Our hot-cell laboratory handles active samples with hand-driven manipulators that tire the operators and cover only part of the cell.
We want a floor-mounted six-axis robot arm with a gripper to take over that work.

1. Quantity: 10 a year. Price aim: €150,000 each, without the control cabinet.
2. Payload: 10 kg anywhere in the working range. Fingertips reach at least 1.35 m from the shoulder axis.
3. Mass: 180 kg at most, to suit the cell's hoist.
4. Movement: the base turns at least 160° each way; shoulder, elbow and wrist bend at least 95° each way from straight. No joint is slower than 20°/s.
5. Radiation: no semiconductor survives in the cell, and motors fail sooner or later. A failed motor must be changed inside the cell with remote tools, while the arm stands loaded. No joint may move more than 0.5° during the change, and the arm must still know its position afterwards.
6. Floor: eight M12 bolts come up through the floor plate on a 224 mm circle. Everything fixed to the base stays within an 850 mm circle, floor cables and their connectors aside.
7. Supplies through the floor: 230 V, 24 V DC, and air at 7 bar, 9 bar at most.
8. Tool mount: ISO 9409-1-50-4-M6.
9. Gripper: lifts our 10 kg weights by their bails (4 mm wire, 32 mm wide between wire centres, 44 mm high), and takes plain objects up to 70 mm wide. It must not let go if air or power fails.
10. Cleaning: the arm is sprayed and wiped with water and mild detergent. Nothing may get in, and no lubricant may get out.
11. Maker: a small general machine shop with its usual subcontractors. It has no gear-cutting machines, and one fitter builds each arm.

# The design

**Where the motors go**

Item 5 shapes everything else. Motors will die, and remote tools must change them under a loaded arm. The usual layout puts a motor in each joint. An elbow motor could then be a metre above the floor, at a different place each time, with live cables bending across every joint before it. One servo with its gearhead weighs 2.8 kg; at the wrist, 1.145 m out, it loads the shoulder with 2.8 × 9.81 × 1.145 = 31 N m before it has a housing. I put all six motors round the pedestal instead, 106 mm above the floor, where they never move. The boxes end 382 mm from the column's axis, or 384 mm at their corners, so they stay within a 770 mm circle.

Their motion has to reach the joints. Belts need tensioning at every bend, and rubber ages in radiation. I use coaxial shafts nested in each other, with mitre gears at each corner. The outermost shaft of a nest drives the next joint and ends there; the others pass through its bore. Six shafts enter the column and one reaches the tool roll, which makes 25 gear pairs.

The reducers could stand in the pedestal too, but then the shafts would carry joint torque and the gears' play would show at the tool. One shoulder mesh has 0.15 mm of backlash at 57.5 mm radius, which is 4.0 mm at the fingertips, 1.54 m out. Behind a strain wave reducer that turns 161:1, it is 0.025 mm. So each joint has its own hollow reducer, and the shoulder's shafts carry about 10 N m instead of 1,000.

The nests run along the bending axes, so the links stand beside each other: 335 mm out at the shoulder, 265 mm back at the elbow, 138 mm out at the wrist. A fork at each joint would keep the arm in one plane, but needs a second bearing and arm, and the gears would still have to cross. I accept the offsets.

**What each axis must hold**

The links are 545 and 600 mm, with the fingertips 398 mm past the wrist: 1,543 mm in all. At full stretch the payload alone puts 10 × 9.81 × 1.54 = 151 N m on A2. With the arm's own weight I estimate 594 N m, still to be tested.

All six servos are the same 1.4 N m type (3 N m peak), for the sake of spares and price. With 65% efficiency, a 4:1 gearhead gives A2 1.4 × 4 × 160 × 0.65 = 582 N m, which is too little. With 5:1 the size 50 reducer sets the limit, at 611 N m rated and 1,534 peak. A1 carries no weight about its vertical axis, so 4:1 and 580 N m will do: against roughly 100 kg m², the 4 rad/s² allowed below takes 400 N m.

The others use 3:1. A3 holds 98 N m of payload; 25 kg of forearm and wrist centred 0.6 m out adds 147, against 382 rated. For A4 and A5 the payload gives 41 and 39 N m, and 10 kg of wrist and gripper at 0.25 m adds 25, against 87. A6 has the weight on its axis and is rated 31 N m.

The reducers' crossed roller bearings carry the links. A4's is the tightest: I estimate 184 N m of tilt at rest, of 258 allowed. The controller must keep the forearm under 4 rad/s², which brings it to 246 if A3 alone swings it. With A2 swinging the whole arm, the same rate would bring 287, as the upper arm's length adds 184 / 9.81 × 0.545 = 10.2 kg m² to the forearm's 15.5. So whenever A2 moves, the controller keeps both links under 2 rad/s², which makes 184 + 2 × 25.7 = 235.

The upper arm is a Ø86 x 3 tube, turned to Ø85 at its ends. If the whole peak of A2's reducer bent that section (Z = 13.0 cm³), it would see 118 MPa. The Ø56 forearm tube, Ø55 at its root end, would see 162 MPa from A3's whole peak. Both stay below the yield of annealed 304, about 205 MPa. Fatigue at their welds must be worked out too. From the peak of A2's reducer, the worst floor bolt takes 4 × 1,534 / (8 × 0.224) = 3.4 kN.

**Gears that this shop can make**

Without gear-cutting machines, spiral teeth would have to be bought, 50 to an arm. The price aim decides for straight teeth, milled one gap at a time. Every pair is 1:1, so both its gears are alike and six designs cover all 50: module 2.5 with 54, 46, 38, 30, 22 and 14 teeth, nested like cups round one apex. They are 420 steel, hardened and ground at their seats. A bronze nut clamps most of them; shims set the mesh.

The six input shafts meet at one apex in the column, with small pinions between large ones. That needs true bores, so the pedestal is welded first; then its floor ring and reducer seat are ground, and the pads are bored from these.

**Housings and skin**

The links are 304. It needs no coating that could chip and hold contamination, and it welds. Aluminium would save mass; I use it for the drive boxes and much of the gripper, which can be taken off and replaced.

Six corner housings hold the gears. Milled from solid, the shoulder's drum alone starts as a 101 kg billet. Sand casting round one core suits ten a year, with walls mostly about 6 mm thick and milling only at the openings. A slanted cover on each opens onto the gears for greasing. Turned rings enclose the reducers, with an O-ring at each joint gap and nitrile gaskets under the covers.

**Changing a motor**

Each drive unit is a closed box with servo, brake, resolver and gearhead. A resolver has no semiconductors; the controllers stand outside the cell. The motors' thermistors are semiconductors, so platinum sensors must replace them. Two captive M6 screws, turned from the outer end, draw the box onto its pad, and its keyed shaft plugs into a sleeve with six funnelled keyways.

The brake leaves with the box, so each pad has a lock: a sprung bronze ring with five dogs, which the docking plate holds back. As the box is drawn off, the dogs are fully in a 20-notch collar after 7 mm, while the key still drives for 11. At rest A2 puts at most 594 / 161 = 3.7 N m on it, or 224 N at the dogs' tips. The shaft slips by 20° at most, and the keyways lie 60° apart, so only one fits the last count. An error of 1° at A2's key is 0.17 mm at full reach.

**Gripper and its air**

An electric gripper would put a motor back where it can't be changed easily. A Ø68 air cylinder pulls with (68² − 14²) × π/4 × 0.7 = 2,430 N. Bell cranks turn its 16 mm into 40 mm at each jaw, with 490 N a jaw before friction and an estimated 350 after. A horn on each fingertip closes under the bail, so the weight hangs by shape. A pilot-operated check valve in the closing port traps the air.

The innermost shaft is solid, so the two hoses run outside in one sheath, from a spring reel at the pedestal. It pays out 580 mm; I estimate that A1 and A2 together take 560. That is too close for a guess: the path must be measured, and a longer reel fitted if it falls short.

**Building and servicing it**

Pinions go onto the input shafts on the bench. The shafts are lowered into the column, or for A6 passed through its pad, and drawn into their bearings from outside. Most joints are then cartridges of reducer, stub and inner shafts. Each slides into its housing, the rings and output flange follow, and the next housing goes over the gears. The pedestal's meshes are set by shims in the pads, with the arm in place.

**Check against the brief**

The model that follows doesn't have the spring that the gripper needs. It can't be released before that spring and the load of a sudden stop by A2's brake are worked out, nor before the miss in mass is settled.

- Price: not costed; quotes must show the €150,000 before release. Straight teeth, six gear designs, one servo type and sand castings serve it.
- Payload: to be tested. A2 holds an estimated 594 of 611 N m, with little to spare, and A4's bearing up to 246 of 258. Both loads must be summed from weighed parts before release; if either is too high, the arm must get lighter or that reducer larger.
- Reach: met, 1,543 mm against 1,350.
- Mass: missed, at an estimated 199 kg. Without the six drive units, at least 3.5 kg each, it lifts at 178 kg or less. So 19 kg must come off, or the laboratory must agree to hoist it without them, and without the gripper to leave some weight for the slings. Either way the arm must be weighed before its first lift.
- Movement: ±180° at the base and ±110° at the bends, set by the controller, with no outside stops; to be tested with the cable at both ends.
- Speed: set at 25 to 90°/s, for which the servos of A2 and A6 must run at 3,350 and 4,545 rpm; to be tested.
- Motor change: the joint moves 20 / 101 = 0.2° at worst, plus a few hundredths of gear play, if the dogs catch the first notch under load; to be tested. Position is kept by the keyways. Undoing the plug's ring nut with remote tools is to be tested.
- Radiation: missed until platinum sensors replace the motors' thermistors.
- Floor bolts (eight M12 on 224 mm), 770 mm base circle (of 850), supplies (bought air parts for 10 bar against 9) and tool mount: met.
- Gripper: opens 80 mm for parts of 70; met. The grip on plain parts is to be tested. Holding anything when air or power fails is missed: trapped air leaks away in time; a plain part would then drop, and only friction would keep the horns under a bail, so a spring must close the jaws as well; its force has to be worked out, and it may make the cylinder taller and heavier, where each kilogram takes 13 of the 17 N m that A2 has to spare.
- Cleaning: gears and drive units are sealed; to be spray-tested. The hose reel must be ordered with its spring and swivel sealed, which isn't specified yet. The nitrile seals age in radiation too, so their life is also to be tested.
- Maker: no part needs a gear-cutting machine; whether one fitter can lift and shim it all has to be tried on the first arm.

One more weak spot: the joint flanges carry torque by friction. On A2's output, twelve countersunk M8 hold 12 × 12.3 kN × 0.15 × 0.077 m = 1,700 N m against 1,534, so they need clean faces and a torque driver. That margin is too thin for the joint that holds up the arm, so the controller caps A2 at 1,000 N m; load and a swing at 2 rad/s² take 594 + 100 × 2 = 794. At the same preload, the forearm corner's eight M8 hold only 8 × 12.3 kN × 0.15 × 0.047 m = 694 N m by friction, against A3's peak of 841, so A3's limit must come down too. What the brake adds in a sudden stop, here and at A4's bearing, has still to be worked out.

design.py (build123d, millimetres) builds the pieces and their assembly, and ends with product, the parts list, where each made piece names the folder of its shop programs. Its other words: bodies: what moves as one, the first standing still; joins: how the copies of a body hold; joints: a tree, each at 0 in the pose drawn; stops: copies that meet at the end of a range; loops: pins that close a linkage; couples: gears, screws, belts and cables; cables: drawn only; order: each copy with the way it comes from, and how far; show: about six seconds of the product at work; stands: false if it is held, hung or bolted down; mounted: what a wall, door or bench holds; yearly: how many are made in a year; spec: the ratings, loads, sizes and flows of such a product; drives: what moves each axis; tools: tool points with their payload; tolerances: datums, sizes and fits that matter, by piece. Part 1 of 5:

FILE: design.py
"""Six drive units stand round the pedestal. Nests of coaxial shafts carry their motion through mitre gears at every
corner to one strain wave reducer in each joint: the outermost shaft of a nest drives the joint, the others pass
through its bore."""

import math
from collections import defaultdict, namedtuple
from contextlib import contextmanager
from functools import cache

from build123d import *


# ---------------------------------------------------------------- links and pose
SHOULDER_HEIGHT, UPPER_ARM, FOREARM = 458, 545, 600
SHOULDER_OFFSET, ELBOW_OFFSET, WRIST_OFFSET = 335, 265, 138
INPUT_HEIGHT = 106  # the six input shafts meet the column's axis here
HEADING, LEAN, DIP = -30.5, 28, 39.5  # shoulder axis from +X; upper arm from upright; forearm below level
ROLL_RANGE, BEND_RANGE = 180, 110

# ---------------------------------------------------------------- fits and threads
PRESS, SLIDE, PRESS_STRAIN = 0.04, 0.06, 0.0015  # on the diameter; a pressed hub, ground like its shaft, is tight by that share, from half to all of PRESS
JOURNAL_FIT, SEAT_FIT, DOWEL_FIT = 0.01, 0.01, 0.02  # bearings with C3 play on k5, or floating on g5, and sliding in H6; a dowel's hole is reamed under size
SLIP, REAM_RUN = 0.03, 0.6  # a keyed gear on its journal, and a dowel in the piece that comes off; how far the drill goes past a reamer
DOWELS = {4: 10, 5: 12, 6: 14, 8: 16}  # their lengths; half is in each piece
DOWEL_POSITION = 0.03  # the zone for the holes of the widest pair, in the shoulder flange and the corner on it
DIAMOND_LAND, DIAMOND_ANGLE = 0.2, 60  # a diamond pin's two lands, as a share of its diameter, and the angle between the flats beside each
LEAD, EDGE = 0.5, 1  # chamfers: lead-in, and the seams that show
RUNNING_GAP = 0.05  # between the parts of a bought unit
PITCH = {3: 0.5, 4: 0.7, 5: 0.8, 6: 1, 8: 1.25, 12: 1.75, 16: 1.5, 18: 1, 20: 1, 28: 1, 38: 1, 48: 1}
CLEAR = {3: 3.4, 4: 4.5, 5: 5.5, 6: 6.6, 8: 9}
HEAD = {3: 5.5, 4: 7, 5: 8.5, 6: 10, 8: 13}  # ISO 4762
SPOT = {4: 8, 5: 10, 6: 11, 8: 15}
SUNK = 2.24  # ISO 10642: head over shank

# ---------------------------------------------------------------- mitre gears and shafts, by axis
Level = namedtuple("Level", "teeth journal key nut hub bearing bore outside width")  # key: its length; nut: its thickness; hub: from the apex to the bearing, or to the crown's flange
LEVELS = {
    1: Level(54, 60, 14, None, 77, None, None, None, None),
    2: Level(46, 50, 14, 5, 109, 6811, 55, 72, 9),
    3: Level(38, 40, 14, 5, 82, 6809, 45, 58, 7),
    4: Level(30, 30, 8, 5, 58, 6807, 35, 47, 7),
    5: Level(22, 20, 8, 4, 40, 6805, 25, 37, 7),
    6: Level(14, 12, 8, None, 26, 6901, 12, 24, 6),
}
MODULE, PRESSURE_ANGLE, ADDENDUM, DEDENDUM, BACKLASH = 2.5, 20, 2, 2.75, 0.075  # straight stub teeth; each gear gives half of a pair's backlash
TOOTH_FACE, GEAR_RIM, HUB_WALL, CUP_RELIEF = 6.5, 4, 3, 0.5
GEAR_SEAT, SHAFT_WALL, SHAFT_STEP, RING_LAND = 11.5, 3, 1, 1.9
NUT_PLAY, NUT_SLOTS, NUT_SLOT, NUT_WALL, THREAD_RELIEF = 0.5, 4, 4, 1.5, (2, 0.7)  # the wall that stays under a spanner slot; the relief's width and depth
CROWN_PILOT, CROWN_FLANGE, CROWN_WEB, CROWN_CIRCLE, CROWN_SCREWS = 78, 108, 6, 96, 6
STUB_SEAT, GENERATOR_NOSES = 20, {1: 6, 2: 6, 3: 6, 4: 6, 5: 3, 6: 6}
SHIM, SHIM_PLAY = 0.5, 0.1  # the fitter picks each shim, 0.2 to 0.8
NEST_SPRING, NEST_SPRING_FREE, NEST_SPRING_FORCE = (12.5, 16.5, 3), 6, 30  # bore, outside and fitted length
NEST_CLIP, NEST_GROOVE, NEST_CLIP_EDGE = 1, 11.5, 1.5  # DIN 471
Key = namedtuple("Key", "width length sunk way")  # DIN 6885 A; sunk in the shaft; way: the hub's keyway
GEAR_KEY, PLUG_KEY = Key(3, 8, 1.8, 1.4), Key(5, 12, 3, 2.3)

# ---------------------------------------------------------------- hollow-shaft strain wave units
# Diameters and ratings are those of catalogue units; these have more screw holes and a pin hole on each side, and the bores and lengths are made to order
Reducer = namedtuple("Reducer", "size ratio flange pilot fixed circle screw count long dowel output moving out_circle out_screw out_count out_long grams")
REDUCERS = {
    1: Reducer(50, 160, 220, 184, 46, 200, 8, 12, 65, 60, 175, 32, 154, 8, 12, 30, 11800),
    2: Reducer(50, 160, 220, 184, 46, 200, 8, 12, 65, 60, 175, 32, 154, 8, 12, 20, 11800),
    3: Reducer(40, 160, 175, 144, 40, 158, 6, 12, 55, 50, 140, 28, 122, 6, 16, 20, 6200),
    4: Reducer(25, 100, 115, 90, 28, 102, 4, 12, 40, 35, 92, 18, 84, 4, 12, 16, 1600),
    5: Reducer(25, 100, 115, 90, 28, 102, 4, 12, 40, 35, 92, 18, 84, 4, 12, 12, 1600),
    6: Reducer(17, 100, 84, 62, 19, 74, 3, 8, 30, 26, 64, 13, 54, 4, 8, 12, 790),
}
PILOT, GENERATOR_WALL = 3, 5

# ---------------------------------------------------------------- ring stacks, measured along each axis from its corner
# The spacer ring (r1) runs from start to seam, the reducer ring (r2) on to gap, the output flange (r3) on to face.
Stack = namedtuple("Stack", "name start r1 seam r2 gap r3 face disc seat web")
STACKS = {
    1: Stack("Base", 102, 131, 164, 135, 200, 139, 216, 8, 132, 5),
    2: Stack("Shoulder", 128, 124, 182, 129, 218, 136, 236, 10, 150, 5),
    3: Stack("Elbow", 77, 95, 130, 103, 167, 103, 186, 11, 109, 5),
    4: Stack("Forearm", 94, 69, 136, 75, 146, 52, 157, 0, 110, 4),
    5: Stack("Wrist", 44, 70, 68, 74, 81, 80, 104, 8, 52, 4),
    6: Stack("Tool", 131, 53, 143, 53, 159, 55, 173, 8, 135, 4),
}
RING_WALL, SPIGOT, SPIGOT_PLAY, SKIRT, JOINT_GAP = 4, 6, 0.2, 4, 1
CORD, CORD_ROOM, CORD_WIDTH = 2, 1.5, 2.8  # a still O-ring and its groove
CORD_LEAD, CORD_LEAD_ANGLE = 1.5, 20  # ISO 3601-2 lead-in on an edge that passes it, with both corners polished round
SEAL_CORDS, SEAL_SQUEEZE, SEAL_WIDTH, SEAL_LIP = {1: 3, 2: 3, 3: 3, 4: 3, 5: 3, 6: 2}, 0.14, 1.3, 1.2  # each joint's O-ring; squeeze and groove as shares of it
MARK_LONG, MARK_DEEP, MARK_VEE, MARK_WINDOW = 6, 0.3, 60, (10, 5)  # zero marks, and the notch that shows A6's under the cable clamp
MARK_ANGLES = {1: (90, 270), 2: (270, 90), 3: (90, 180), 4: (0, 0), 5: (90, 270), 6: (270, 270)}  # on the link before the joint and the one after it
ROLL_SPIGOT = 62  # radius under the roll housing's cable clamp

# ---------------------------------------------------------------- corner housings: a drum cut on the slant, and a neck
# flat: the drum's closed end; lid: the slanted face; stem: the neck's length, all from where the axes meet; angle: the slant from square.
# The lip under the cover is deep enough to keep the screw holes blind. They are cast in CF8, the foundry's 304
Corner = namedtuple("Corner", "name radius reach flat angle lid neck stem throat screw long lip inset arc chord")
CORNERS = {
    1: Corner("Shoulder housing", STACKS[2].r1, STACKS[2].start, 116, 44, 17, 110, SHOULDER_HEIGHT - INPUT_HEIGHT - STACKS[1].face, 104, 5, 10, 11.5, 9.5, 19, 3),
    2: Corner("Upper arm corner", 60, 70, 61, 45, 13, 56, SHOULDER_OFFSET - STACKS[2].face, 50.5, 4, 8, 9, 7.5, 11, 1),
    3: Corner("Elbow housing", STACKS[3].r1, STACKS[3].start, 66, 40, 10, 60, 106, 50.5, 4, 8, 9, 7.5, 13, 2),
    4: Corner("Forearm corner", STACKS[4].r1, STACKS[4].start, 68, 45, 10, 65, ELBOW_OFFSET - STACKS[3].face, 59, 4, 8, 9, 7.5, 11, 1),
    5: Corner("Wrist housing", STACKS[5].r1, STACKS[5].start, 55, 33, 16, 37, 78, 29.4, 4, 8, 9, 7.5, 10, 1),
    6: Corner("Tool corner", 30, 30, 30, 45, 10, 26, WRIST_OFFSET - STACKS[5].face, 20.3, 3, 8, 0, 4.5, 6, 0),
}
CAST_WALL, HAUNCH, RIM, BLEND, TOOL_CORNER_ROOM = 6, 7, 5, 2.5, 20.5
COVER, GASKET, GASKET_SQUEEZED = 3, 1, 0.8
Foot = namedtuple("Foot", "radius thick bore circle screw count long")  # how each neck is screwed on; it is dowelled on the same circle
FEET = {
    1: Foot(CORNERS[1].neck, 10, 124, REDUCERS[1].out_circle, 8, 12, 30),
    2: Foot(104, 11, 102, 190, 8, 8, 20),
    3: Foot(CORNERS[3].neck, 10, 102, 111, 5, 12, 20),
    4: Foot(CORNERS[4].neck, 8, 80, 94, 8, 8, 16),
    5: Foot(CORNERS[5].neck, 14, 60, 67, 4, 12, 20),
    6: Foot(58, 9, 42, 104, 5, 6, 16),
}
TOOL_FOOT_SEAT, FOOT_STEP, FOOT_GUSSET = 47, 3, 7  # the tool corner's foot is faced for its screws from that radius out
TOOL_NECK, TOOL_NECK_FROM, TOOL_NECK_END, TOOL_CONE, TOOL_CONE_END = 18, 40, 80, 32, 95
ROLL_HOUSING, ROLL_HOUSING_FROM, ROLL_FLOOR, ROLL_CIRCLE, ROLL_DOWEL = 44, 103, 6, 46, 4
ROLL_PILOT, STUB_FLOAT = 30, 1  # the tool stub's bearing passes through the pilot, and floats in the corner

# ---------------------------------------------------------------- link tubes
TUBE_WALL, TUBE_SKIM = 3, 0.5  # a tube's ends are turned by so much, to fit what is welded on
UPPER_TUBE, UPPER_COLLAR, LOWER_COLLAR_END, UPPER_COLLAR_END, TUBE_SOCKET = 43, 50, 100, 150, 8
TAPER_FROM, TAPER_END = 126, 45.5  # the upper collar blends into the tube
FORE_TUBE, ROOT_BASE, ROOT_CONE_END, ROOT_COLLAR, ROOT_END, ROOT_SOCKET = 28, 160, 212, 35, 242, 20
ROOT_SKIRT, ROOT_SCREW_SEAT, FLUTE_RADIUS, FLUTE_FROM, FLUTE_DEPTH = 150, 163, 10, 169, 4.5
WRIST_STUB = 105

# ---------------------------------------------------------------- pedestal
COLUMN, COLUMN_WALL, COLUMN_HEIGHT, TOP_RING = 130, 4, 200, 135
FLOOR_RING, FLOOR_BORE, ANCHOR_CIRCLE, ANCHORS = 24, 100, 224, 8  # M12 bolts come up through the cell's floor plate
FLOOR_LEDGE, FLOOR_SHEET, FLOOR_PROUD = 6, 3, 2  # the floor ring stands proud of column and pads, to be ground after welding
PAD_FACE, PAD_WIDTH, PAD_WALL, PAD_FRONT, PAD_LEG, PAD_BOSS = 178, 92, 4, 8, 123.1, 62
PAD_LEDGE, PAD_LEDGE_FROM, PAD_VENT, PAD_VENT_AT = 16, 61, 3, 50  # the front is thicker round the drive unit's screws
GREASE_PLUG, GREASE_PLUG_LONG, GREASE_ANGLE, GREASE_PORTS = 16, 8, 90, (20, -68)  # one to grease and view the gears, one to draw off old grease
INPUT_ANGLES = {1: 0, 4: 60, 2: 120, 5: 180, 3: 240, 6: 300}  # small pinions between large ones
INPUT_BEARING, INPUT_BEARING_AT, INPUT_LAND, INPUT_DRAW = (20, 47, 20.6), 128, 3, 5  # 3204; the thread that draws shaft and sleeve home
INPUT_SPRING, INPUT_SPRING_FREE, INPUT_SPRING_FORCE = (41.5, 46.5, 2), 4, 130  # bore, outside and fitted length
CLIP_GROOVE, CLIP_THICK = 49.5, 1.75  # the groove of DIN 472
INPUT_BODY, INPUT_END, PLUG_SHAFT, SLEEVE, SLEEVE_END = 26, 163, 14, 28, 185
SLEEVE_WAYS, FUNNEL, FUNNEL_CIRCLE, FUNNEL_ANGLE = 6, 9.5, 15, 60

# ---------------------------------------------------------------- shaft locks
LOCK_LONG, LOCK_BORE, LOCK_PLAY, LOCK_TRAVEL, LOCK_GAP = 17, 40.6, 0.1, 7, 1.5  # gap: between dogs and collar, with the drive unit docked
LOCK_LUGS, LOCK_LUG, LOCK_CORNER, LOCK_BLEND = 56, 6, 2.1, 2
DOGS, DOG_WIDE, DOG_LONG, DOG_CIRCLE = 5, 2.3, 5, 33
NOTCHES, NOTCH, NOTCH_COLLAR = 20, 3, 38
LOCK_SPRING, LOCK_SPRING_FREE, LOCK_SPRING_FORCE = (39, 46), 26, 80
LOCK_WASHER, LOCK_CLIP = (40, 1), (26.6, 33, 1.5)  # DIN 988, outside and thickness; DIN 471, groove, outside and thickness

# ---------------------------------------------------------------- drive units, measured outward from the column's axis
BOX_HEIGHT, BOX_WIDTH, BOX_WALL, BOX_FROM, BOX_END, LID, BOX_SPIGOT = 160, 80, 3, 196, 382, 3, 4
DOCK_HEIGHT, DOCK_WIDTH, DOCK_REBATE, DOCK_LUG, DOCK_CHAMFER = 168, 84, (5, 8), 32, 3
DOCK_SCREWS = (70, 30)
DOCK_SCREW, DOCK_BODY, DOCK_STEM, DOCK_SHOULDER, DOCK_ENGAGED, DOCK_RELIEF, DOCK_HEX = 6, 10, 8, 184, 9, (4.6, 2.5), (5, 4)  # the captive screws
DOCK_PLAY, DOCK_CORD_AT, DOCK_CORD_BORE, DOCK_SUNK = 0.1, 2.5, 7.5, 6  # their bodies slide in the plate on O-rings; the heads' seat in the docking face
BONDED_SEALS, BONDED_THICK = {4: 7, 5: 9}, 1
DOCK_DOWEL, DOCK_DOWELS, DOCK_DOWEL_IN, DOCK_CODES = (6, 16), 48, 5.5, {3: 10, 4: -10, 5: 22}  # the lower dowel stands aside, by the gearhead's ratio
DOCK_SEAL, STEM_CORD, BOX_GASKET, BOX_GASKET_SQUEEZED = 65, 1.5, 1.5, 1.2
LID_POSTS, LID_POST, LID_BOSS, LID_STUD, LID_STUD_IN = 66, 8, (12, 5), 16, 7
GEARHEAD, GEARHEAD_LONG, GEARHEAD_PILOT, GEARHEAD_CIRCLE, GEARHEAD_SHAFT = 60, 47, 40, 52, 35
GEARHEAD_RATIOS = {1: 4, 2: 5, 3: 3, 4: 3, 5: 3, 6: 3}
MOTOR, MOTOR_PILOT, MOTOR_CIRCLE, MOTOR_SHAFT, MOTOR_FLANGE = 70, 60, 75, 11, 8
STATOR_END, BRAKE_END, RESOLVER_END = 75, 103, 123
SOCKET_UP, SOCKET_OUT, SOCKET_THREAD = 40, 335, 20
HOOD_WIDTH, HOOD_DEPTH, HOOD_ABOVE, HOOD_BELOW = 40, 28, 15, 35

# ---------------------------------------------------------------- gripper, measured down the tool axis from the wrist
ISO_CIRCLE, ISO_RECESS = 50, 31.5  # ISO 9409-1-50-4-M6
GRIP_TOP, GRIP_BOTTOM, GRIP_LONG, GRIP_WIDE, GRIP_SCREWS = 199, 269, 110, 76, (32, 31)
GRIP_DOWEL, GRIP_DOWELS = (4, 35), (22.5, -33)
PANEL, PANEL_END, PANEL_SUNK, PANEL_SPOT, PANEL_SPOT_AT, SENSOR_SLOTS, MOUNT_HOLES = 76, 247, 0.5, 8, (-22, 213), (252, 260), (24, 236)
CYLINDER, CYLINDER_CAP, CYLINDER_CORD, PISTON_PLAY, PISTON_BOSS, PISTON_RECESS = 68, 4, 1.5, 0.1, (24, 0.3), 1
PORT, PORT_THREAD, PORT_ASIDE, PORTS_AT, PORT_RISER, ORIFICE, HOSE = 5, 4, -22, (178, 204), -24, 1.5, 4  # on the back
FITTING_LONG, BRANCH_AT, BRANCH_LONG, TEE_BODY, VALVE_BODY = 20, 11, 13, 9, 12
CAVITY, CAVITY_ROOF, CAVITY_CORNER, RELIEF, RELIEF_FROM, RELIEF_CORNER = (82, 24), 207, 6.5, (72, 18), 244, 4.5
GRIP_COVER, GRIP_COVER_THICK, GRIP_COVER_PLAY, GRIP_COVER_SCREWS = (102, 44), 4, 0.3, 45.5
PUSHER, PUSHER_FLATS, PUSHER_FLATS_FROM, PUSHER_TAIL, PUSHER_WEB, PUSHER_SEAL_AT, PUSHER_END_SEAL = 14, 10, 9.5, 10, 3, 202, 7
PUSHER_STROKE, JAW_STROKE, OVERTRAVEL, CRANK_SWING = 16, 40, 1, 35  # the piston has stroke to spare when the jaws are shut
PIVOT, PIVOT_OUT, PIVOT_PIN, CRANK_PIN, CRANK_WIDE, CRANK_THICK, CRANK_GAP, SLOT_PLAY = 222, 13.5, (6, 60), (6, 10), 11, 6.5, 0.2, 0.1
PIVOT_PLUG, PIVOT_DRAW, BLOCK, BLOCK_THICK = (8, 8), 4, 10, 3.5  # the set screw behind each pivot, and the pivot's own thread; the slide blocks
ROD_SIDE, GUIDE_ROD, GUIDE_ROD_AT, DRIVE_ROD, DRIVE_ROD_AT, ROD_SUNK = 19, 8, 213, 14, 254, 2
ROD_COLLAR, ROD_SLOT, ROD_SEAT = 3, 3.6, 17
ROD_BUSH, ROD_BUSH_WALL, WIPERS, WIPER_WIDE, FAR_WIPER = 10, 1, {GUIDE_ROD: 12, DRIVE_ROD: 20}, 3, 12  # the far wiper is sunk, to stay on the open jaw's rod
JAW_GAP, JAW_SEAM, JAW_PLATE, JAW_TOP, JAW_BOTTOM, JAW_WIDE, JAW_CIRCLE, JAW_SCREW_SUNK = 1.5, 66, 20, 201, 265, 74, 44, 8
TAB_FROM, TAB_WIDE, TAB_END, FINGER_SCREWS = 44, 36, 287, (56, 76)
FINGER_THICK, FINGER_INSIDE, FINGER_KNEE, FINGER_PAD, FINGER_END, FINGER_TIP, FINGER_TAPER = 12, 26, 333, 362, 398, 20, 346
HORN, HORN_FROM, HORN_CORNER = 1.8, 375.6, 3  # the fingertips close under the bail, which bears on them at 6 degrees and can't wedge them open; they meet when they are empty
SERRATIONS, SERRATION_PITCH, SERRATION_DEEP, VEE_DEEP, VEE_ANGLE = 13, 1.5, 0.5, 1.5, 120
WEIGHT, WEIGHT_HIGH, BAIL, BAIL_WIDE, BAIL_HIGH = 105, 140, 4, 32, 44

# ---------------------------------------------------------------- cable and its clamps
CABLE, BUSH, BUSH_SQUEEZE, EYE, SLIT = 20, 24, 0.3, 15, 5
GUIDES, GUIDE_BORE = (3, 4), 22  # the cable slides and turns in the eyes on either side of A4
Clamp = namedtuple("Clamp", "name bore outside wide eye at")
CLAMPS = {
    2: Clamp("Upper arm cable clamp", UPPER_TUBE, 51, 22, 66, 274),
    3: Clamp("Roll housing cable clamp", ROLL_SPIGOT, STACKS[4].r2, STACKS[4].face - STACKS[4].gap, 97, STACKS[4].gap),
    4: Clamp("Forearm cable clamp", FORE_TUBE, 37, 24, 49, 334),
    5: Clamp("Tool cable clamp", STACKS[6].r2, 58, 15, 72, STACKS[6].seam + 0.5),
}
FLOOR_PLUG, FLOOR_PLUG_HIGH = 34, 85
FLOOR_PLUGS = [(511, 31), (501, 67), (491, 103), (288, 396), (323, 386), (358, 376), (226, 188)]
REEL_ANGLE, REEL_OUT, REEL_UP, REEL_FLANGE, REEL_WIND, REEL_WIDE, REEL_TURNS = 30, 236, 84, 80, 68, 46, 1.75  # between two rear boxes; wind: the radius of the cable on it
REEL_FOOT, REEL_FOOT_WIDE, REEL_FLAT, REEL_SHEET, REEL_SCREWS, REEL_HUB, REEL_AXLE = (150, 194), 22, 0.5, 4, (174, 187), 14, 10  # heights over the floor
BASE_EYE_ANGLE, BASE_EYE_OUT, BASE_EYE_FROM, BASE_EYE_THICK, BASE_EYE_EDGE, BASE_EYE_SCREWS, HOSE_STOP = -122, 160, 114, 10, 1.5, (122, 8), (30, 12)  # behind the base flange

# ---------------------------------------------------------------- sizes that follow
ROOT2 = math.sqrt(2)
CORD_LEAD_RISE = CORD_LEAD * math.tan(math.radians(CORD_LEAD_ANGLE))
SPANS = {1: SHOULDER_HEIGHT - INPUT_HEIGHT, 2: SHOULDER_OFFSET, 3: ELBOW_OFFSET, 4: FOREARM, 5: WRIST_OFFSET}
NESTS = {"Column": SPANS[1], "Shoulder": SPANS[2], "Upper arm": UPPER_ARM, "Elbow": SPANS[3], "Forearm": SPANS[4], "Wrist": SPANS[5]}
GEARHEAD_AT = BOX_FROM + BOX_SPIGOT
SHELL_FROM, SHELL_END = BOX_FROM + BOX_GASKET_SQUEEZED, BOX_END - LID - BOX_GASKET_SQUEEZED
LID_INSIDE = BOX_END - LID - BOX_SPIGOT
POST_END = LID_INSIDE - LID_BOSS[1]
INPUT_CLIP_AT = INPUT_BEARING_AT + INPUT_BEARING[2] + SHIM
LOCK_FROM = PAD_FACE - LOCK_LONG
NOTCHES_FROM, NOTCHES_END = LOCK_FROM + DOG_LONG + LOCK_GAP, LOCK_FROM + DOG_LONG + LOCK_TRAVEL
LEVERAGE = JAW_STROKE / PUSHER_STROKE
PUSHER_OVERTRAVEL, TIP_GAP = OVERTRAVEL / LEVERAGE, round(BAIL / 2 - HORN, 2)
LONG_ARM = (JAW_STROKE + OVERTRAVEL) / 2 / math.sin(math.radians(CRANK_SWING))
SHORT_ARM = LONG_ARM / LEVERAGE
CRANK_POSE = math.asin((JAW_STROKE - OVERTRAVEL) / 2 / LONG_ARM)
WINDOW_AT, YOKE_AT = PIVOT - SHORT_ARM * math.sin(CRANK_POSE), PIVOT_OUT - LONG_ARM * math.sin(CRANK_POSE)
PISTON_FROM, PISTON_END = STACKS[6].face + CYLINDER_CAP + PUSHER_OVERTRAVEL, GRIP_TOP - PUSHER_STROKE
JAW_BLOCK = JAW_SEAM - GRIP_LONG / 2 - JAW_GAP
JAW_FACE = JAW_SEAM + JAW_PLATE
JAW_MIDDLE = (JAW_TOP + JAW_BOTTOM) / 2 - 1
MIN = (Align.CENTER, Align.CENTER, Align.MIN)
MAX = (Align.CENTER, Align.CENTER, Align.MAX)


# ================================================================ features
def broken(corners):
    """An outline whose corners (a, b, size) are chamfered by that size."""
    points = []
    for before, corner, after in zip([corners[-1], *corners], corners, [*corners[1:], corners[0]]):
        if len(corner) == 2:
            points.append(corner)
            continue
        for other in (before, after):
            share = corner[2] / math.dist(corner[:2], other[:2])
            points.append(tuple(c + (o - c) * share for c, o in zip(corner[:2], other)))
    return points


def sketch_of(corners, plane=Plane.XZ):
    with BuildSketch(plane) as outline:
        Polygon(*broken(corners), align=None)
    return outline.sketch


def ring(inner, outer, low, high, edge=0):
    """The half section of a plain ring."""
    corners = [(inner, low), (outer, low), (outer, high), (inner, high)]
    return [(*c, edge) if edge and c[0] else c for c in corners]


def circle_of(diameter, count, start=0, step=None):
    angles = [math.radians(start + k * (step or 360 / count)) for k in range(count)]
    return [(diameter / 2 * math.cos(a), diameter / 2 * math.sin(a)) for a in angles]


def four(x, y):
    return [(x, y), (-x, y), (-x, -y), (x, -y)]


def top(z):
    return Plane.XY.offset(z)


def under(z):
    return Plane((0, 0, z), (1, 0, 0), (0, 0, -1))


# A pattern of holes in a face, whose normal points out of the metal. kind: drill, ream, tap (blind; depth is the thread's), tap through,
# counterbore, countersink, or with a flat floor: spot, ream blind, bore. head and sunk: the mouth's diameter, and how deep it goes, if it is no cone.
Holes = namedtuple("Holes", "face at kind d depth head sunk", defaults=(0, 0))
Groove = namedtuple("Groove", "radius bottom middle wide")  # round the Z axis, in a face of that radius


def tapped(face, at, d, engaged):
    return Holes(face, at, "tap", d, math.ceil(2 * (engaged + 1.6 * PITCH[d])) / 2)


def dowel_holes(face, at, d, pressed, through=0):
    """A dowel is pressed into one piece and slips into the other."""
    size = d - DOWEL_FIT if pressed else d + SLIP
    return Holes(face, at, "ream", size, through) if through else Holes(face, at, "ream blind", size, DOWELS[d] / 2 + (0 if pressed else LEAD))


def reamer_drill(d):
    return round(d - 0.22, 1)


def drilled_depth(holes):
    return holes.depth + 2.5 * PITCH[holes.d] if holes.kind == "tap" else holes.depth


def hole_section(holes):
    r, deep = holes.d / 2, -holes.depth
    if holes.kind == "tap":
        core, bottom = r - PITCH[holes.d] / 2, -drilled_depth(holes)
        return [(0, 0), (r, 0), (r, deep), (core, deep), (core, bottom), (0, bottom - core * math.tan(math.radians(20)))]
    if holes.kind == "ream blind":
        core = reamer_drill(holes.d) / 2
        return [(0, 0), (r, 0), (r, deep), (core, deep), (core, deep - REAM_RUN), (0, deep - REAM_RUN)]
    if holes.sunk:
        return [(0, 0), (holes.head / 2, 0), (holes.head / 2, -holes.sunk), (r, -holes.sunk), (r, deep), (0, deep)]
    if holes.head:
        return [(0, 0), (holes.head / 2, 0), (r, r - holes.head / 2), (r, deep), (0, deep)]
    return ring(0, r, deep, 0)


def drill(patterns):
    """Cuts the patterns into the part that is being built."""
    for holes in patterns:
        tool = revolve(sketch_of(hole_section(holes)), Axis.Z, mode=Mode.PRIVATE)
        add([holes.face.location * Pos(x, y) * tool for x, y in holes.at], mode=Mode.SUBTRACT)


def cut_grooves(grooves, spots=((0, 0),)):
    for groove in grooves:
        inner, outer = (groove.bottom, groove.radius + 1) if groove.bottom < groove.radius else (0, groove.bottom)
        tool = revolve(sketch_of(ring(inner, outer, groove.middle - groove.wide / 2, groove.middle + groove.wide / 2)), Axis.Z, mode=Mode.PRIVATE)
        add([Pos(x, y) * tool for x, y in spots], mode=Mode.SUBTRACT)


def engrave(mark):
    """A fine V, with the cutter's cone at both ends."""
    half = [(0, -MARK_DEEP), (2 * MARK_DEEP * math.tan(math.radians(MARK_VEE / 2)), MARK_DEEP), (0, MARK_DEEP)]
    vee = extrude(sketch_of([(-half[1][0], MARK_DEEP), *half[:2]], Plane.YZ), MARK_LONG / 2, both=True, mode=Mode.PRIVATE)
    end = revolve(sketch_of(half, Plane.YZ.offset(MARK_LONG / 2)), Axis((MARK_LONG / 2, 0, 0), (0, 0, -1)), 180, mode=Mode.PRIVATE)
    add(mark.location * (vee + end + Rot(0, 0, 180) * end), mode=Mode.SUBTRACT)


def turned(outline, patterns=(), grooves=(), mark=None):
    with BuildPart() as part:
        revolve(sketch_of(outline), Axis.Z)
        cut_grooves(grooves)
        drill(patterns)
        if mark:
            engrave(mark)
    return part.part


# ================================================================ gears and shafts
# The gears of A2 to A5 carry their own bearing on a tail, and a ring nut in the cup clamps each against its shaft's shoulder, with 120 N for each mm of thread.
# On the M48 that is 5.8 kN: it holds the gear flat up to 74 N m, where the peak of A2's reducer tips it with 17, and carries 45 N m by friction, where the peak is 15.
def pitch_radius(axis):
    return MODULE * LEVELS[axis].teeth / 2


def flank(axis, height):
    """The involute at that height over the pitch cone: its radius at unit distance from the apex, and half the tooth's angle."""
    radius, alpha = pitch_radius(axis), math.radians(PRESSURE_ANGLE)
    cone = radius * ROOT2
    beta = math.acos(min(1, cone * math.cos(alpha) / (cone + height)))
    half = math.pi / 2 / LEVELS[axis].teeth - BACKLASH / 2 / radius + (math.tan(alpha) - alpha - math.tan(beta) + beta) * ROOT2
    return (cone + height) / (cone - height), half


def tooth_section(axis, z):
    """All teeth, cut square to the axis at z from the apex."""
    step = 2 * math.pi / LEVELS[axis].teeth
    heights = [flank(axis, h) for h in (-DEDENDUM, 0, ADDENDUM + 0.2)]
    edges = []
    for k in range(LEVELS[axis].teeth):
        rise, fall, next_rise = ([(z * q * math.cos(n * step + side * a), z * q * math.sin(n * step + side * a), z) for q, a in heights] for n, side in ((k, -1), (k, 1), (k + 1, -1)))
        edges += [Edge.make_three_point_arc(*rise), Edge.make_line(rise[2], fall[2]), Edge.make_three_point_arc(*fall[::-1]), Edge.make_line(fall[0], next_rise[0])]
    return Face(Wire(edges))


def hub_press(d):
    return max(PRESS / 2, min(PRESS, PRESS_STRAIN * d))


def journal_size(d):
    """The middle of k5, which is half as tight on the smallest bearing."""
    return d + (JOURNAL_FIT if d > LEVELS[6].journal else JOURNAL_FIT / 2)


def bearing_seat(outside):
    return (outside + SEAT_FIT) / 2


def tail_end(axis):
    return LEVELS[axis].hub + LEVELS[axis].width


def bearing_stop(axis):
    """Where a bearing's outer ring is backed, through its shim; A6's shim lies on the gear's side."""
    return tail_end(axis) + (SHIM if axis < 6 else 0)


def cup_floor(axis):
    return bearing_stop(axis + 1) + LEVELS[axis].nut


def nut_thread(axis):
    return LEVELS[axis].journal - 2 * SHAFT_STEP


def gear_bore(axis):
    """Each gear slips on by hand, except A6's pinion, which is pressed on its input shaft; the smallest shares its bearing's journal."""
    return {1: CROWN_PILOT, 6: LEVELS[6].journal + SLIP}.get(axis, LEVELS[axis].journal)


def gear_key(axis):
    return GEAR_KEY._replace(length=LEVELS[axis].key)


def gear_toe(axis):
    """The share of the cone that lies within the teeth's inner ends, and how far the gear's front is from the apex."""
    r = pitch_radius(axis)
    toe = 1 - TOOTH_FACE / (r * ROOT2)
    return toe, (r + (DEDENDUM + LEAD) / ROOT2) * toe


def cup_outline(axis, front):
    """From the seat's far end to the mouth: the next smaller gear's bearing slides in here."""
    inner = LEVELS[axis + 1]
    seat, lead = bearing_seat(inner.outside), inner.hub - EDGE
    return [(seat, lead), (seat + CUP_RELIEF, lead - CUP_RELIEF), (seat + CUP_RELIEF, front, LEAD)] if lead - front > 2 else [(seat, front, LEAD)]


def gear_outline(axis):
    """The blank: A1's is a crown for a flange, A6's has a plain hub, the others have a cup and a tail."""
    level, r = LEVELS[axis], pitch_radius(axis)
    (toe, front), tip, root = gear_toe(axis), ADDENDUM / ROOT2, (DEDENDUM + LEAD) / ROOT2
    bore, back, web = gear_bore(axis) / 2, level.hub - SHIM, r + GEAR_RIM
    rim = [((r - root) * toe, front), ((r + tip) * toe, (r - tip) * toe), (r + tip, r - tip), (r - GEAR_RIM, web)]
    if axis == 1:
        recess, hub = CROWN_FLANGE / 2, CROWN_FLANGE / 2 + RING_WALL
        return [*rim, (hub, web, LEAD), (hub, back, LEAD), (bore, back, 0.3), (bore, back - CROWN_WEB, 0.3), (recess, back - CROWN_WEB, LEAD), (recess, front, LEAD)]
    if axis == 6:
        hub = level.journal / 2 + HUB_WALL + 1
        return [*rim, (hub, web, LEAD), (hub, back - EDGE), (bore + RING_LAND, back), (bore, back, 0.3), (bore, front)]
    cup, tail = LEVELS[axis + 1].outside, journal_size(level.bore) / 2
    return [*rim, (cup / 2 + HUB_WALL, web, LEAD), (cup / 2 + HUB_WALL, level.hub - EDGE), (level.bore / 2 + RING_LAND, level.hub), (tail, level.hub), (tail, tail_end(axis), LEAD),
            (bore, tail_end(axis), 0.3), (bore, cup_floor(axis), 0.3), (bearing_seat(cup), cup_floor(axis)), *cup_outline(axis, front)]


def crown_screws():
    return circle_of(CROWN_CIRCLE, CROWN_SCREWS)


def crown_holes():
    return [Holes(top(LEVELS[1].hub - SHIM), crown_screws(), "drill", CLEAR[5], CROWN_WEB)]


def keyway(key, bore, low, high):
    with Locations((0, 0, low)):
        Box(bore / 2 + key.way, key.width, high - low, align=(Align.MIN, Align.CENTER, Align.MIN), mode=Mode.SUBTRACT)


def mitre_gear(axis):
    outline = gear_outline(axis)
    back = max(corner[1] for corner in outline)
    with BuildPart() as gear:
        revolve(sketch_of(outline), Axis.Z)
        loft([tooth_section(axis, z) for z in (pitch_radius(axis) - 8, back + 1)], ruled=True, mode=Mode.INTERSECT)
        if axis == 1:
            drill(crown_holes())
        else:
            keyway(GEAR_KEY, LEVELS[axis].journal, 0, back)
    return gear.part


def nut_outline(axis):
    bore, outside, front = nut_thread(axis) / 2, (LEVELS[axis + 1].outside - NUT_PLAY) / 2, bearing_stop(axis + 1)
    return [(bore, front), (outside, front, 0.2), (outside, cup_floor(axis), LEAD), (bore, cup_floor(axis))]


def nut_slot_centre(axis):
    """The radius at which the round end of a spanner slot is centred."""
    return nut_thread(axis) / 2 + NUT_WALL + NUT_SLOT / 2


def ring_nut(axis):
    """Bronze, so that its thread can't gall. A tube spanner turns it in the cup; its front backs the next bearing's outer ring."""
    with BuildPart() as nut:
        revolve(sketch_of(nut_outline(axis)), Axis.Z)
        with BuildSketch():
            with PolarLocations(nut_slot_centre(axis) + NUT_SLOT / 2, NUT_SLOTS, 180 / NUT_SLOTS):
                SlotCenterToCenter(NUT_SLOT, NUT_SLOT)
        extrude(amount=cup_floor(axis), mode=Mode.SUBTRACT)
    return nut.part


def shim_sketch(inner, outer):
    with BuildSketch() as sketch:
        Circle(outer)
        Circle(inner, mode=Mode.SUBTRACT)
    return sketch.sketch


def shim(sketch, patterns=()):
    with BuildPart() as part:
        extrude(sketch, SHIM)
        drill(patterns)
    return part.part


def gear_shim_sketch(axis):
    bore = CROWN_PILOT / 2 if axis == 1 else LEVELS[axis].journal / 2
    return shim_sketch(bore + SHIM_PLAY, CROWN_FLANGE / 2 if axis == 1 else bore + RING_LAND)


def crown_shim_holes():
    return Holes(top(SHIM), crown_screws(), "drill", CLEAR[5], SHIM)


def bearing_shim_sketch(outside, land=RING_LAND):
    return shim_sketch(outside / 2 - land, outside / 2 - SHIM_PLAY)


def gear_shim(axis):
    """Sets the gear's distance from the apex on a drive stub, and in all of A6. On a through shaft's far end it sets the end play to 0.05."""
    return shim(gear_shim_sketch(axis), [crown_shim_holes()] if axis == 1 else [])


def bearing_shim(axis):
    """Sets the distance from the apex of a through shaft's gear. It touches the bearing's outer ring only."""
    return shim(bearing_shim_sketch(LEVELS[axis].outside))


def make_input_shim():
    """Sets a pinion's backlash. It is changed from outside the pad, with the arm in place."""
    return shim(bearing_shim_sketch(INPUT_BEARING[1], INPUT_LAND))


Seat = namedtuple("Seat", "key journal z")  # a keyseat on the shaft's +X side


def gear_seat(axis):
    middle = LEVELS[6].hub - GEAR_SEAT / 2 if axis == 6 else (cup_floor(axis) + THREAD_RELIEF[0] + tail_end(axis)) / 2
    return Seat(gear_key(axis), LEVELS[axis].journal, middle)


def shaft_bore(axis):
    return LEVELS[axis].journal / 2 - SHAFT_WALL if axis + 1 in LEVELS else 0


def shaft_start(axis):
    return bearing_stop(axis + 1) + LEAD


def nut_end(axis, shoulder, bore):
    """A shaft from its end to that shoulder: the ring nut's thread, and the gear's journal."""
    start, step, thread, journal = shaft_start(axis), cup_floor(axis) + THREAD_RELIEF[0], nut_thread(axis) / 2, (gear_bore(axis) - SLIP) / 2
    return [(bore, start), (thread, start, THREAD_RELIEF[1]), (thread, step), (journal, step, 0.3), (journal, shoulder), (LEVELS[axis].journal / 2 + SHAFT_STEP, shoulder)]


def thread_relief(axis):
    wide, deep = THREAD_RELIEF
    return Groove(nut_thread(axis) / 2, nut_thread(axis) / 2 - deep, cup_floor(axis) + wide / 2, wide)


def crown_spigot_from():
    return LEVELS[1].hub - CROWN_WEB


def crown_flange(face):
    """From the spigot's end to the back of the flange that A1's crown is screwed to."""
    spigot = (CROWN_PILOT - SLIP) / 2
    return [(spigot, crown_spigot_from(), LEAD), (spigot, face), (CROWN_FLANGE / 2, face, LEAD), (CROWN_FLANGE / 2, face + CROWN_WEB, LEAD)]


def crown_threads(face):
    return Holes(under(face), crown_screws(), "tap through", 5, CROWN_WEB)


def clip_at(sprung):
    """Where a circlip begins on an A6 shaft: it bears on the gear, or on the spring before it."""
    return gear_toe(6)[1] - NEST_CLIP - (NEST_SPRING[2] if sprung else 0)


def clip_groove(clip, away):
    """For the circlip whose outer face is there; its play is on the gear's side."""
    return Groove(LEVELS[6].journal / 2, NEST_GROOVE / 2, clip + away * (NEST_CLIP + 0.1) / 2, NEST_CLIP + 0.1)


def through_shaft(nest, axis):
    """Outline, keyseats, grooves and holes of a shaft that runs from corner to corner, with a gear on each end.
    The innermost is ground straight from end to end, and its spring holds its two gears against their shims."""
    span, seat = NESTS[nest], gear_seat(axis)
    seats = [seat, seat._replace(z=span - seat.z)]
    if axis == 6:
        near, far = clip_at(False), span - clip_at(True)
        return ring(0, (LEVELS[6].journal - JOURNAL_FIT) / 2, near - NEST_CLIP_EDGE, far + NEST_CLIP_EDGE, LEAD), seats, [clip_groove(near, 1), clip_groove(far, -1)], []
    far, relief = [(r, span - z, *edge) for r, z, *edge in nut_end(axis, tail_end(axis) + SHIM, shaft_bore(axis))], thread_relief(axis)
    return nut_end(axis, tail_end(axis), shaft_bore(axis)) + far[::-1], seats, [relief, relief._replace(middle=span - relief.middle)], []


def drive_stub(axis):
    """The outermost shaft of a nest, from its gear into the wave generator. A1's is a bell round A2's gear; the tool's is long, and has a bearing and a circlip."""
    level, nose, bore = LEVELS[axis], STACKS[axis].seat - GENERATOR_NOSES[axis], shaft_bore(axis)
    journal, body = journal_size(level.journal) / 2, level.journal / 2 + SHAFT_STEP
    end, seat = [(body, nose), (journal, nose), (journal, nose + STUB_SEAT, LEAD), (bore, nose + STUB_SEAT)], Seat(gear_key(axis), level.journal, nose + STUB_SEAT / 2)
    if axis == 1:
        floor, bell = bearing_stop(2), LEVELS[2].outside / 2 + HUB_WALL
        outside = [*crown_flange(level.hub), (bell, level.hub + CROWN_WEB, EDGE), (bell, floor + RING_WALL, EDGE), (body, floor + RING_WALL, EDGE)]
        return [*outside, *end, (bore, floor), (bearing_seat(LEVELS[2].outside), floor), *cup_outline(1, crown_spigot_from())], [seat], [], [crown_threads(level.hub)]
    if axis == 6:
        start = clip_at(True) - NEST_CLIP_EDGE
        return [(0, start), (journal, start, LEAD), (journal, tail_end(6)), (body, tail_end(6)), *end], [gear_seat(6), seat], [clip_groove(clip_at(True), 1)], []
    return nut_end(axis, tail_end(axis) + SHIM, bore) + end, [gear_seat(axis), seat], [thread_relief(axis)], []

def input_shaft(axis):
    """Its pinion is fitted on the bench. A screw in its outer end draws it into the bearing, and the sleeve onto it."""
    level, (bore, _, wide), body = LEVELS[axis], INPUT_BEARING, INPUT_BODY / 2
    step, plug, collar, back = INPUT_BEARING_AT + wide - LEAD, (PLUG_SHAFT + hub_press(PLUG_SHAFT)) / 2, level.journal / 2 + SHAFT_STEP, level.hub - SHIM
    end = [(body, INPUT_BEARING_AT), (journal_size(bore) / 2, INPUT_BEARING_AT), (journal_size(bore) / 2, step, LEAD), (plug, step), (plug, INPUT_END, LEAD), (0, INPUT_END)]
    seat, draw = Seat(PLUG_KEY, PLUG_SHAFT, (step + INPUT_END) / 2), tapped(top(INPUT_END), [(0, 0)], INPUT_DRAW, 2 * INPUT_DRAW)
    if axis == 1:
        return [(0, crown_spigot_from()), *crown_flange(back), (body, back + CROWN_WEB, RING_WALL), *end], [seat], [], [draw, crown_threads(back)]
    if axis == 6:
        start, journal = level.hub - GEAR_SEAT, (gear_bore(6) + hub_press(level.journal)) / 2
        front, grooves = [(0, start), (journal, start, LEAD), (journal, back), (collar, back)], []
    else:
        front, grooves = nut_end(axis, tail_end(axis), 0), [thread_relief(axis)]
    neck = front[-1][1] + (HUB_WALL if collar > body else 30)
    return [*front, (collar, neck), (body, neck), *end], [gear_seat(axis), seat], grooves, [draw]


def keyseat_plane(seat):
    return Plane((seat.journal / 2 - seat.key.sunk, 0, seat.z), (0, 0, 1), (1, 0, 0))


def keyed_shaft(outline, seats, grooves, patterns):
    with BuildPart() as shaft:
        revolve(sketch_of(outline), Axis.Z)
        cut_grooves(grooves)
        drill(patterns)
        for seat in seats:
            with BuildSketch(keyseat_plane(seat)):
                SlotOverall(seat.key.length, seat.key.width)
            extrude(amount=seat.key.width, mode=Mode.SUBTRACT)
    return shaft.part


def sleeve_outline():
    bore, outside, collar, start = PLUG_SHAFT / 2, SLEEVE / 2, NOTCH_COLLAR / 2, INPUT_BEARING_AT + INPUT_BEARING[2]
    return [(bore, start, LEAD), (outside, start, LEAD), (outside, NOTCHES_FROM), (collar, NOTCHES_FROM, 0.3), (collar, NOTCHES_END, 0.3), (outside, NOTCHES_END), (outside, SLEEVE_END, LEAD),
            (bore, SLEEVE_END, LEAD)]


def lock_clip_groove():
    bottom, _, thick = LOCK_CLIP
    return Groove(SLEEVE / 2, bottom / 2, NOTCHES_END + LOCK_WASHER[1] + (thick + 0.1) / 2, thick + 0.1)


def funnel_depth():
    return FUNNEL / 2 / math.tan(math.radians(FUNNEL_ANGLE / 2))


def funnel():
    """A V-groove out from the axis, with a round end."""
    half = [(0, SLEEVE_END - funnel_depth()), (FUNNEL / 2, SLEEVE_END), (0, SLEEVE_END)]
    with BuildPart() as groove:
        extrude(sketch_of([(-FUNNEL / 2, SLEEVE_END), *half[:2]], Plane.YZ), FUNNEL_CIRCLE / 2, dir=(1, 0, 0))
        revolve(sketch_of(half, Plane.YZ.offset(FUNNEL_CIRCLE / 2)), Axis((FUNNEL_CIRCLE / 2, 0, 0), (0, 0, -1)), 180)
    return groove.part


def make_coupling_sleeve():
    """Stays on the input shaft; the drive unit's keyed shaft plugs into it. The keyways' funnels meet in ridges, so the key finds one at any angle.
    The lock ring's dogs catch in its collar."""
    with BuildPart() as sleeve:
        revolve(sketch_of(sleeve_outline()), Axis.Z)
        cut_grooves([lock_clip_groove()])
        with PolarLocations(0, SLEEVE_WAYS):
            keyway(PLUG_KEY, PLUG_SHAFT, 0, SLEEVE_END)
            add(funnel(), mode=Mode.SUBTRACT)
        with BuildSketch(top(NOTCHES_FROM)):
            with PolarLocations(DOG_CIRCLE / 2 + NOTCH, NOTCHES, 180 / NOTCHES):
                SlotCenterToCenter(2 * NOTCH, NOTCH)
        extrude(amount=NOTCHES_END - NOTCHES_FROM, mode=Mode.SUBTRACT)
    return sleeve.part


def lock_sketch(plane=Plane.XY, play=0):
    """The way in the pad; less its play, the lock ring's outline. Two lugs keep the ring from turning."""
    with BuildSketch(plane) as outline:
        Circle(bearing_seat(INPUT_BEARING[1]) - play)
        RectangleRounded(LOCK_LUGS - 2 * play, LOCK_LUG - 2 * play, LOCK_CORNER)
        fillet([v for v in outline.vertices() if abs(math.hypot(v.X, v.Y) - INPUT_BEARING[1] / 2) < LEAD], LOCK_BLEND + play)
    return outline.sketch


def between_dogs(plane=Plane.XY):
    with BuildSketch(plane) as opening:
        Circle(LOCK_BORE / 2)
        with PolarLocations(DOG_CIRCLE / 2, DOGS, 180 / NOTCHES):
            Rectangle(LOCK_BORE, DOG_WIDE, align=(Align.MIN, Align.CENTER), mode=Mode.SUBTRACT)
        fillet([v for v in opening.vertices() if abs(math.hypot(v.X, v.Y) - LOCK_BORE / 2) < 0.01 and abs(v.Y) > 0.01], NOTCH / 2)
    return opening.sketch


def make_lock_ring():
    """The docking plate holds it back. As a drive unit is drawn off, the spring has it on the sleeve's collar after 7 mm, while the key drives for 11.
    So the joint stays held: its input shaft slips by one notch at most, 20 degrees with the play."""
    with BuildPart() as lock:
        extrude(lock_sketch(top(LOCK_FROM), LOCK_PLAY), LOCK_LONG)
        extrude(between_dogs(top(LOCK_FROM)), DOG_LONG, mode=Mode.SUBTRACT)
        drill([Holes(top(PAD_FACE), [(0, 0)], "spot", LOCK_BORE, LOCK_LONG - DOG_LONG)])
    return lock.part


# ================================================================ ring stacks
def output_face(axis):
    return STACKS[axis].seat + REDUCERS[axis].fixed + REDUCERS[axis].moving


def web_at(axis):
    return STACKS[axis].seat + REDUCERS[axis].fixed


def spigot_radius(axis):
    return STACKS[axis].r1 - RING_WALL - SPIGOT_PLAY / 2


def spigot_root(axis, shoulder, way):
    """From the shoulder on: a step under the lead-in, which shuts the O-ring's groove."""
    spigot, wall = spigot_radius(axis), shoulder + way * CORD_LEAD
    step = spigot + CORD_ROOM - SPIGOT_PLAY
    return [(step, shoulder), (step, wall), (spigot, wall)]


def seal_land(axis):
    """The radius that carries the joint's O-ring: on the reducer ring, or at A4 on the forearm's root."""
    stack = STACKS[axis]
    return stack.r3 + 3 if axis == 4 else min(stack.r2, stack.r3 - SKIRT)


def seal_size(axis):
    """The O-ring's bore and cord."""
    return round(2 * (seal_land(axis) + LEAD - SEAL_CORDS[axis])), SEAL_CORDS[axis]


def seal_track(axis):
    """The polished bore that turns on the O-ring."""
    bore, cord = seal_size(axis)
    return bore / 2 + cord * (1 - SEAL_SQUEEZE / 2)


def ring_end(axis):
    stack = STACKS[axis]
    return stack.face if axis == 4 else stack.face - stack.disc - JOINT_GAP


def seal_groove(axis):
    cord = SEAL_CORDS[axis]
    return Groove(seal_land(axis), seal_track(axis) - cord * (1 - SEAL_SQUEEZE), ring_end(axis) - SEAL_LIP - SEAL_WIDTH * cord / 2, SEAL_WIDTH * cord)


def zero_mark(axis, moving):
    """Where a joint's zero mark is engraved, along X. The two marks line up with A1 square to the first drive unit, the upper arm upright,
    the forearm level, and wrist and jaws straight. A6's fixed one shows in the cable clamp's notch."""
    stack, angle = STACKS[axis], MARK_ANGLES[axis][moving]
    if axis == 4 and not moving:
        return Plane(((seal_land(4) + ROLL_SPIGOT) / 2, 0, stack.face), (1, 0, 0), (0, 0, 1))
    if moving:
        radius, z = (seal_land(4), ROOT_BASE) if axis == 4 else (stack.r3, stack.gap + JOINT_GAP + MARK_LONG / 3)
    else:
        radius, z = stack.r2, stack.gap - MARK_LONG / 3
    out = radial(angle).z_dir
    return Plane(out * radius + Vector(0, 0, z), (0, 0, 1), out)


def reducer_screws(axis):
    unit = REDUCERS[axis]
    return circle_of(unit.circle, unit.count, 180 / unit.count)


def output_screws(axis):
    unit = REDUCERS[axis]
    return circle_of(unit.out_circle, unit.out_count, 180 / unit.out_count)


def reducer_dowels(axis):
    """On each side of a reducer the pilot centres it and one diamond pin clocks it."""
    return circle_of(REDUCERS[axis].circle, 1)


def output_dowels(axis):
    return circle_of(REDUCERS[axis].out_circle, 1, 90 if axis == 6 else 0)


def seat_holes(axis, face):
    """The screws and the pin pass through the reducer ring's web and the reducer's flange into these."""
    stack, unit = STACKS[axis], REDUCERS[axis]
    engaged = unit.long - unit.fixed - stack.web
    screws = Holes(face, reducer_screws(axis), "tap through", unit.screw, engaged) if axis == 5 else tapped(face, reducer_screws(axis), unit.screw, engaged)
    return [screws, Holes(face, reducer_dowels(axis), "ream blind", unit.screw - DOWEL_FIT, math.ceil(1.25 * unit.screw))]


def seat_outline(axis):
    """A housing's end, from its rim in to the reducer's pilot bore: the spacer ring's spigot, and the seat."""
    stack, unit = STACKS[axis], REDUCERS[axis]
    spigot, seat = spigot_radius(axis), unit.flange / 2
    return [*spigot_root(axis, stack.start, 1), (spigot, stack.start + SPIGOT, LEAD), (seat, stack.start + SPIGOT), (seat, stack.seat), (unit.pilot / 2, stack.seat, LEAD)]


def cord_rebate(bore, end, inward):
    """The room for an O-ring in a bore's end, from its mouth in: the lead-in, and the groove's full width behind it."""
    wall, floor = bore + CORD_ROOM, end + inward * (CORD_LEAD + CORD_WIDTH)
    return [(wall + CORD_LEAD_RISE, end), (wall, end + inward * CORD_LEAD), (wall, floor), (bore, floor, 0.3)]


def spacer_outline(axis):
    """Floats on a greased O-ring at each end."""
    stack = STACKS[axis]
    low, high, bore = stack.start, stack.seam - 0.1, stack.r1 - RING_WALL
    return [(stack.r1, low, EDGE), (stack.r1, high, EDGE), *cord_rebate(bore, high, -1), *cord_rebate(bore, low, 1)[::-1]]


def reducer_ring_outline(axis):
    """Its spigot tapers to enter the O-ring; its web clamps the reducer's flange; its far end seals the joint."""
    stack, unit, web, spigot = STACKS[axis], REDUCERS[axis], web_at(axis), spigot_radius(axis)
    bore, near, end = unit.output / 2 + 1, max(spigot - RING_WALL, unit.flange / 2 + LEAD), ring_end(axis)
    land, mouth = (ROLL_SPIGOT, seal_track(axis)) if axis == 4 else (seal_land(axis), seal_land(axis) - RING_WALL - 1)
    flare = [(stack.r1, stack.seam, EDGE), (stack.r1, stack.seam + 12), (stack.r2, stack.gap - 6)] if axis == 3 else [(stack.r2, stack.seam, EDGE)]
    step = [(stack.r2, stack.gap, EDGE), (land, stack.gap)] if land < stack.r2 else []
    tip = stack.seam - SPIGOT - CORD_LEAD
    return [(near, tip), (spigot - CORD_LEAD_RISE, tip), (spigot, stack.seam - SPIGOT), *spigot_root(axis, stack.seam, -1)[::-1], *flare, *step, (land, end, 0.3), (mouth, end, LEAD),
            (mouth, web + stack.web), (bore, web + stack.web), (bore, web), (near, web)]


def reducer_ring_holes(axis):
    web, screw = STACKS[axis].web, REDUCERS[axis].screw
    face = top(web_at(axis) + web)
    return [Holes(face, reducer_screws(axis), "drill", CLEAR[screw], web), dowel_holes(face, reducer_dowels(axis), screw, False, web)]


def reducer_ring(axis):
    return turned(reducer_ring_outline(axis), reducer_ring_holes(axis), [] if axis == 4 else [seal_groove(axis)], zero_mark(axis, False))


def foot_dowels(number):
    return output_dowels(1) if number == 1 else circle_of(FEET[number].circle, 2)


def foot_screws(axis):
    """Seen from the neck's end. The forearm corner has none where its drum or its closed end would be in the driver's way."""
    foot = FEET[axis]
    if axis == 4:
        return [(x, side * y) for side in (1, -1) for x, y in circle_of(foot.circle, foot.count // 2, 72, 30)]
    return circle_of(foot.circle, foot.count, 180 / foot.count)


def flange_outline(axis):
    """A disc with a skirt that turns on the seal; its boss holds the bearing of the outermost shaft that passes on."""
    stack, unit, out = STACKS[axis], REDUCERS[axis], output_face(axis)
    skirt, disc = stack.gap + JOINT_GAP, stack.face - stack.disc
    if axis == 6:
        middle = [(ISO_RECESS / 2, stack.face, LEAD), (ISO_RECESS / 2, out)]
    else:
        level, pilot = LEVELS[axis + 1], (FEET[FLANGE_FEET[axis]].bore - SLIDE) / 2
        end, stop, seat = SPANS[axis] - level.hub, SPANS[axis] - bearing_stop(axis + 1), bearing_seat(level.outside)
        boss, shoulder = seat + RING_WALL, seat - 1.5
        middle = [(pilot, stack.face), (pilot, stack.face + PILOT, LEAD), (boss, stack.face + PILOT), (boss, end, LEAD), (seat, end, LEAD), (seat, stop), (shoulder, stop), (shoulder, out)]
    return [(seal_track(axis), skirt, LEAD), (stack.r3, skirt, EDGE), (stack.r3, stack.face, EDGE), *middle, ((unit.output + SLIDE) / 2, out), ((unit.output + SLIDE) / 2, disc, LEAD),
            (seal_track(axis), disc)]


FLANGE_FEET = {1: 1, 2: 2, 3: 4, 5: 6}  # the corner that stands on each output flange


def grip_dowels():
    return [(side * GRIP_DOWELS[0], side * GRIP_DOWELS[1]) for side in (1, -1)]


def flange_holes(axis):
    """The base flange shares its screws and its pin with the corner on it."""
    stack, unit = STACKS[axis], REDUCERS[axis]
    face, screw = top(stack.face), unit.out_screw
    dowels = dowel_holes(face, output_dowels(axis), screw, True, stack.disc)
    if axis == 1:
        return [Holes(face, output_screws(axis), "drill", CLEAR[screw], stack.disc), dowels, Holes(face.rotated((0, 0, BASE_EYE_ANGLE)), base_eye_screws(), "tap through", 5, stack.disc)]
    holes = [Holes(face, output_screws(axis), "countersink", CLEAR[screw], stack.disc, SUNK * screw), dowels]
    if axis == 6:
        return holes + [Holes(face, four(*GRIP_SCREWS), "tap through", 5, stack.disc), Holes(face, circle_of(ISO_CIRCLE, 4, 45), "tap through", 6, stack.disc),
                        Holes(face, [(ISO_CIRCLE / 2, 0)], "ream", 6, stack.disc), dowel_holes(face, grip_dowels(), GRIP_DOWEL[0], False)]
    corner = FLANGE_FEET[axis]
    return holes + [Holes(face, foot_screws(corner), "tap through", FEET[corner].screw, stack.disc), dowel_holes(face, foot_dowels(corner), FEET[corner].screw, True, stack.disc)]


def output_flange(axis):
    return turned(flange_outline(axis), flange_holes(axis), mark=zero_mark(axis, True))


def roll_housing_outline():
    stack, unit, low, high = STACKS[6], REDUCERS[6], ROLL_HOUSING_FROM, STACKS[6].seam - 0.1
    pilot, bore, mouth = (ROLL_PILOT - SLIDE) / 2, LEVELS[6].outside / 2 + LEAD, stack.r1 - RING_WALL
    return [(bore, low - PILOT), (pilot, low - PILOT, LEAD), (pilot, low), (ROLL_HOUSING, low, 2), (ROLL_HOUSING, stack.start), (stack.r1, stack.start, 2), (stack.r1, high, LEAD),
            *cord_rebate(mouth, high, -1), (mouth, stack.seat), (unit.pilot / 2, stack.seat, LEAD), (unit.pilot / 2, low + ROLL_FLOOR), (bore, low + ROLL_FLOOR)]


def roll_dowels():
    return circle_of(ROLL_CIRCLE, 2, 90)


def roll_housing_holes():
    floor = top(ROLL_HOUSING_FROM + ROLL_FLOOR)
    return [*seat_holes(6, top(STACKS[6].seat)), Holes(floor, circle_of(ROLL_CIRCLE, 6), "drill", CLEAR[5], ROLL_FLOOR), dowel_holes(floor, roll_dowels(), ROLL_DOWEL, False, ROLL_FLOOR)]


def make_tool_roll_housing():
    return turned(roll_housing_outline(), roll_housing_holes())


# ================================================================ corner housings: drum along +X, neck along +Z
DRUM = Plane((0, 0, 0), (0, 0, 1), (1, 0, 0))  # looks along the drum, with its own X toward the neck
DRUM_SECTION = Plane((0, 0, 0), (0, 0, 1), (0, 1, 0))  # radius, and distance along the drum
DRUM_AXES = {1: 2, 3: 3, 4: 4, 5: 5}  # the joint whose reducer sits on each drum


def slant(number, above=0):
    """The slanted face, or a plane so far outside it: its origin lies over the drum's axis, its X runs toward the neck."""
    corner = CORNERS[number]
    sin, cos = math.sin(math.radians(corner.angle)), math.cos(math.radians(corner.angle))
    return Plane((-corner.lid / cos, 0, 0), (-sin, 0, cos), (-cos, 0, -sin)).offset(above)


def cover_sizes(number, inset):
    """The two half axes of the drum's slanted cut, and where it meets the closed end."""
    corner = CORNERS[number]
    sin, cos = math.sin(math.radians(corner.angle)), math.cos(math.radians(corner.angle))
    return corner.radius / cos - inset, corner.radius - inset, (corner.flat - corner.lid / cos) / sin - inset


def cover_sketch(number, inset=0, plane=Plane.XY):
    long, wide, chord = cover_sizes(number, inset)
    with BuildSketch(plane) as outline:
        Ellipse(long, wide)
        with Locations((chord, 0)):
            Rectangle(long, 2 * wide, align=(Align.MIN, Align.CENTER), mode=Mode.SUBTRACT)
    return outline.sketch
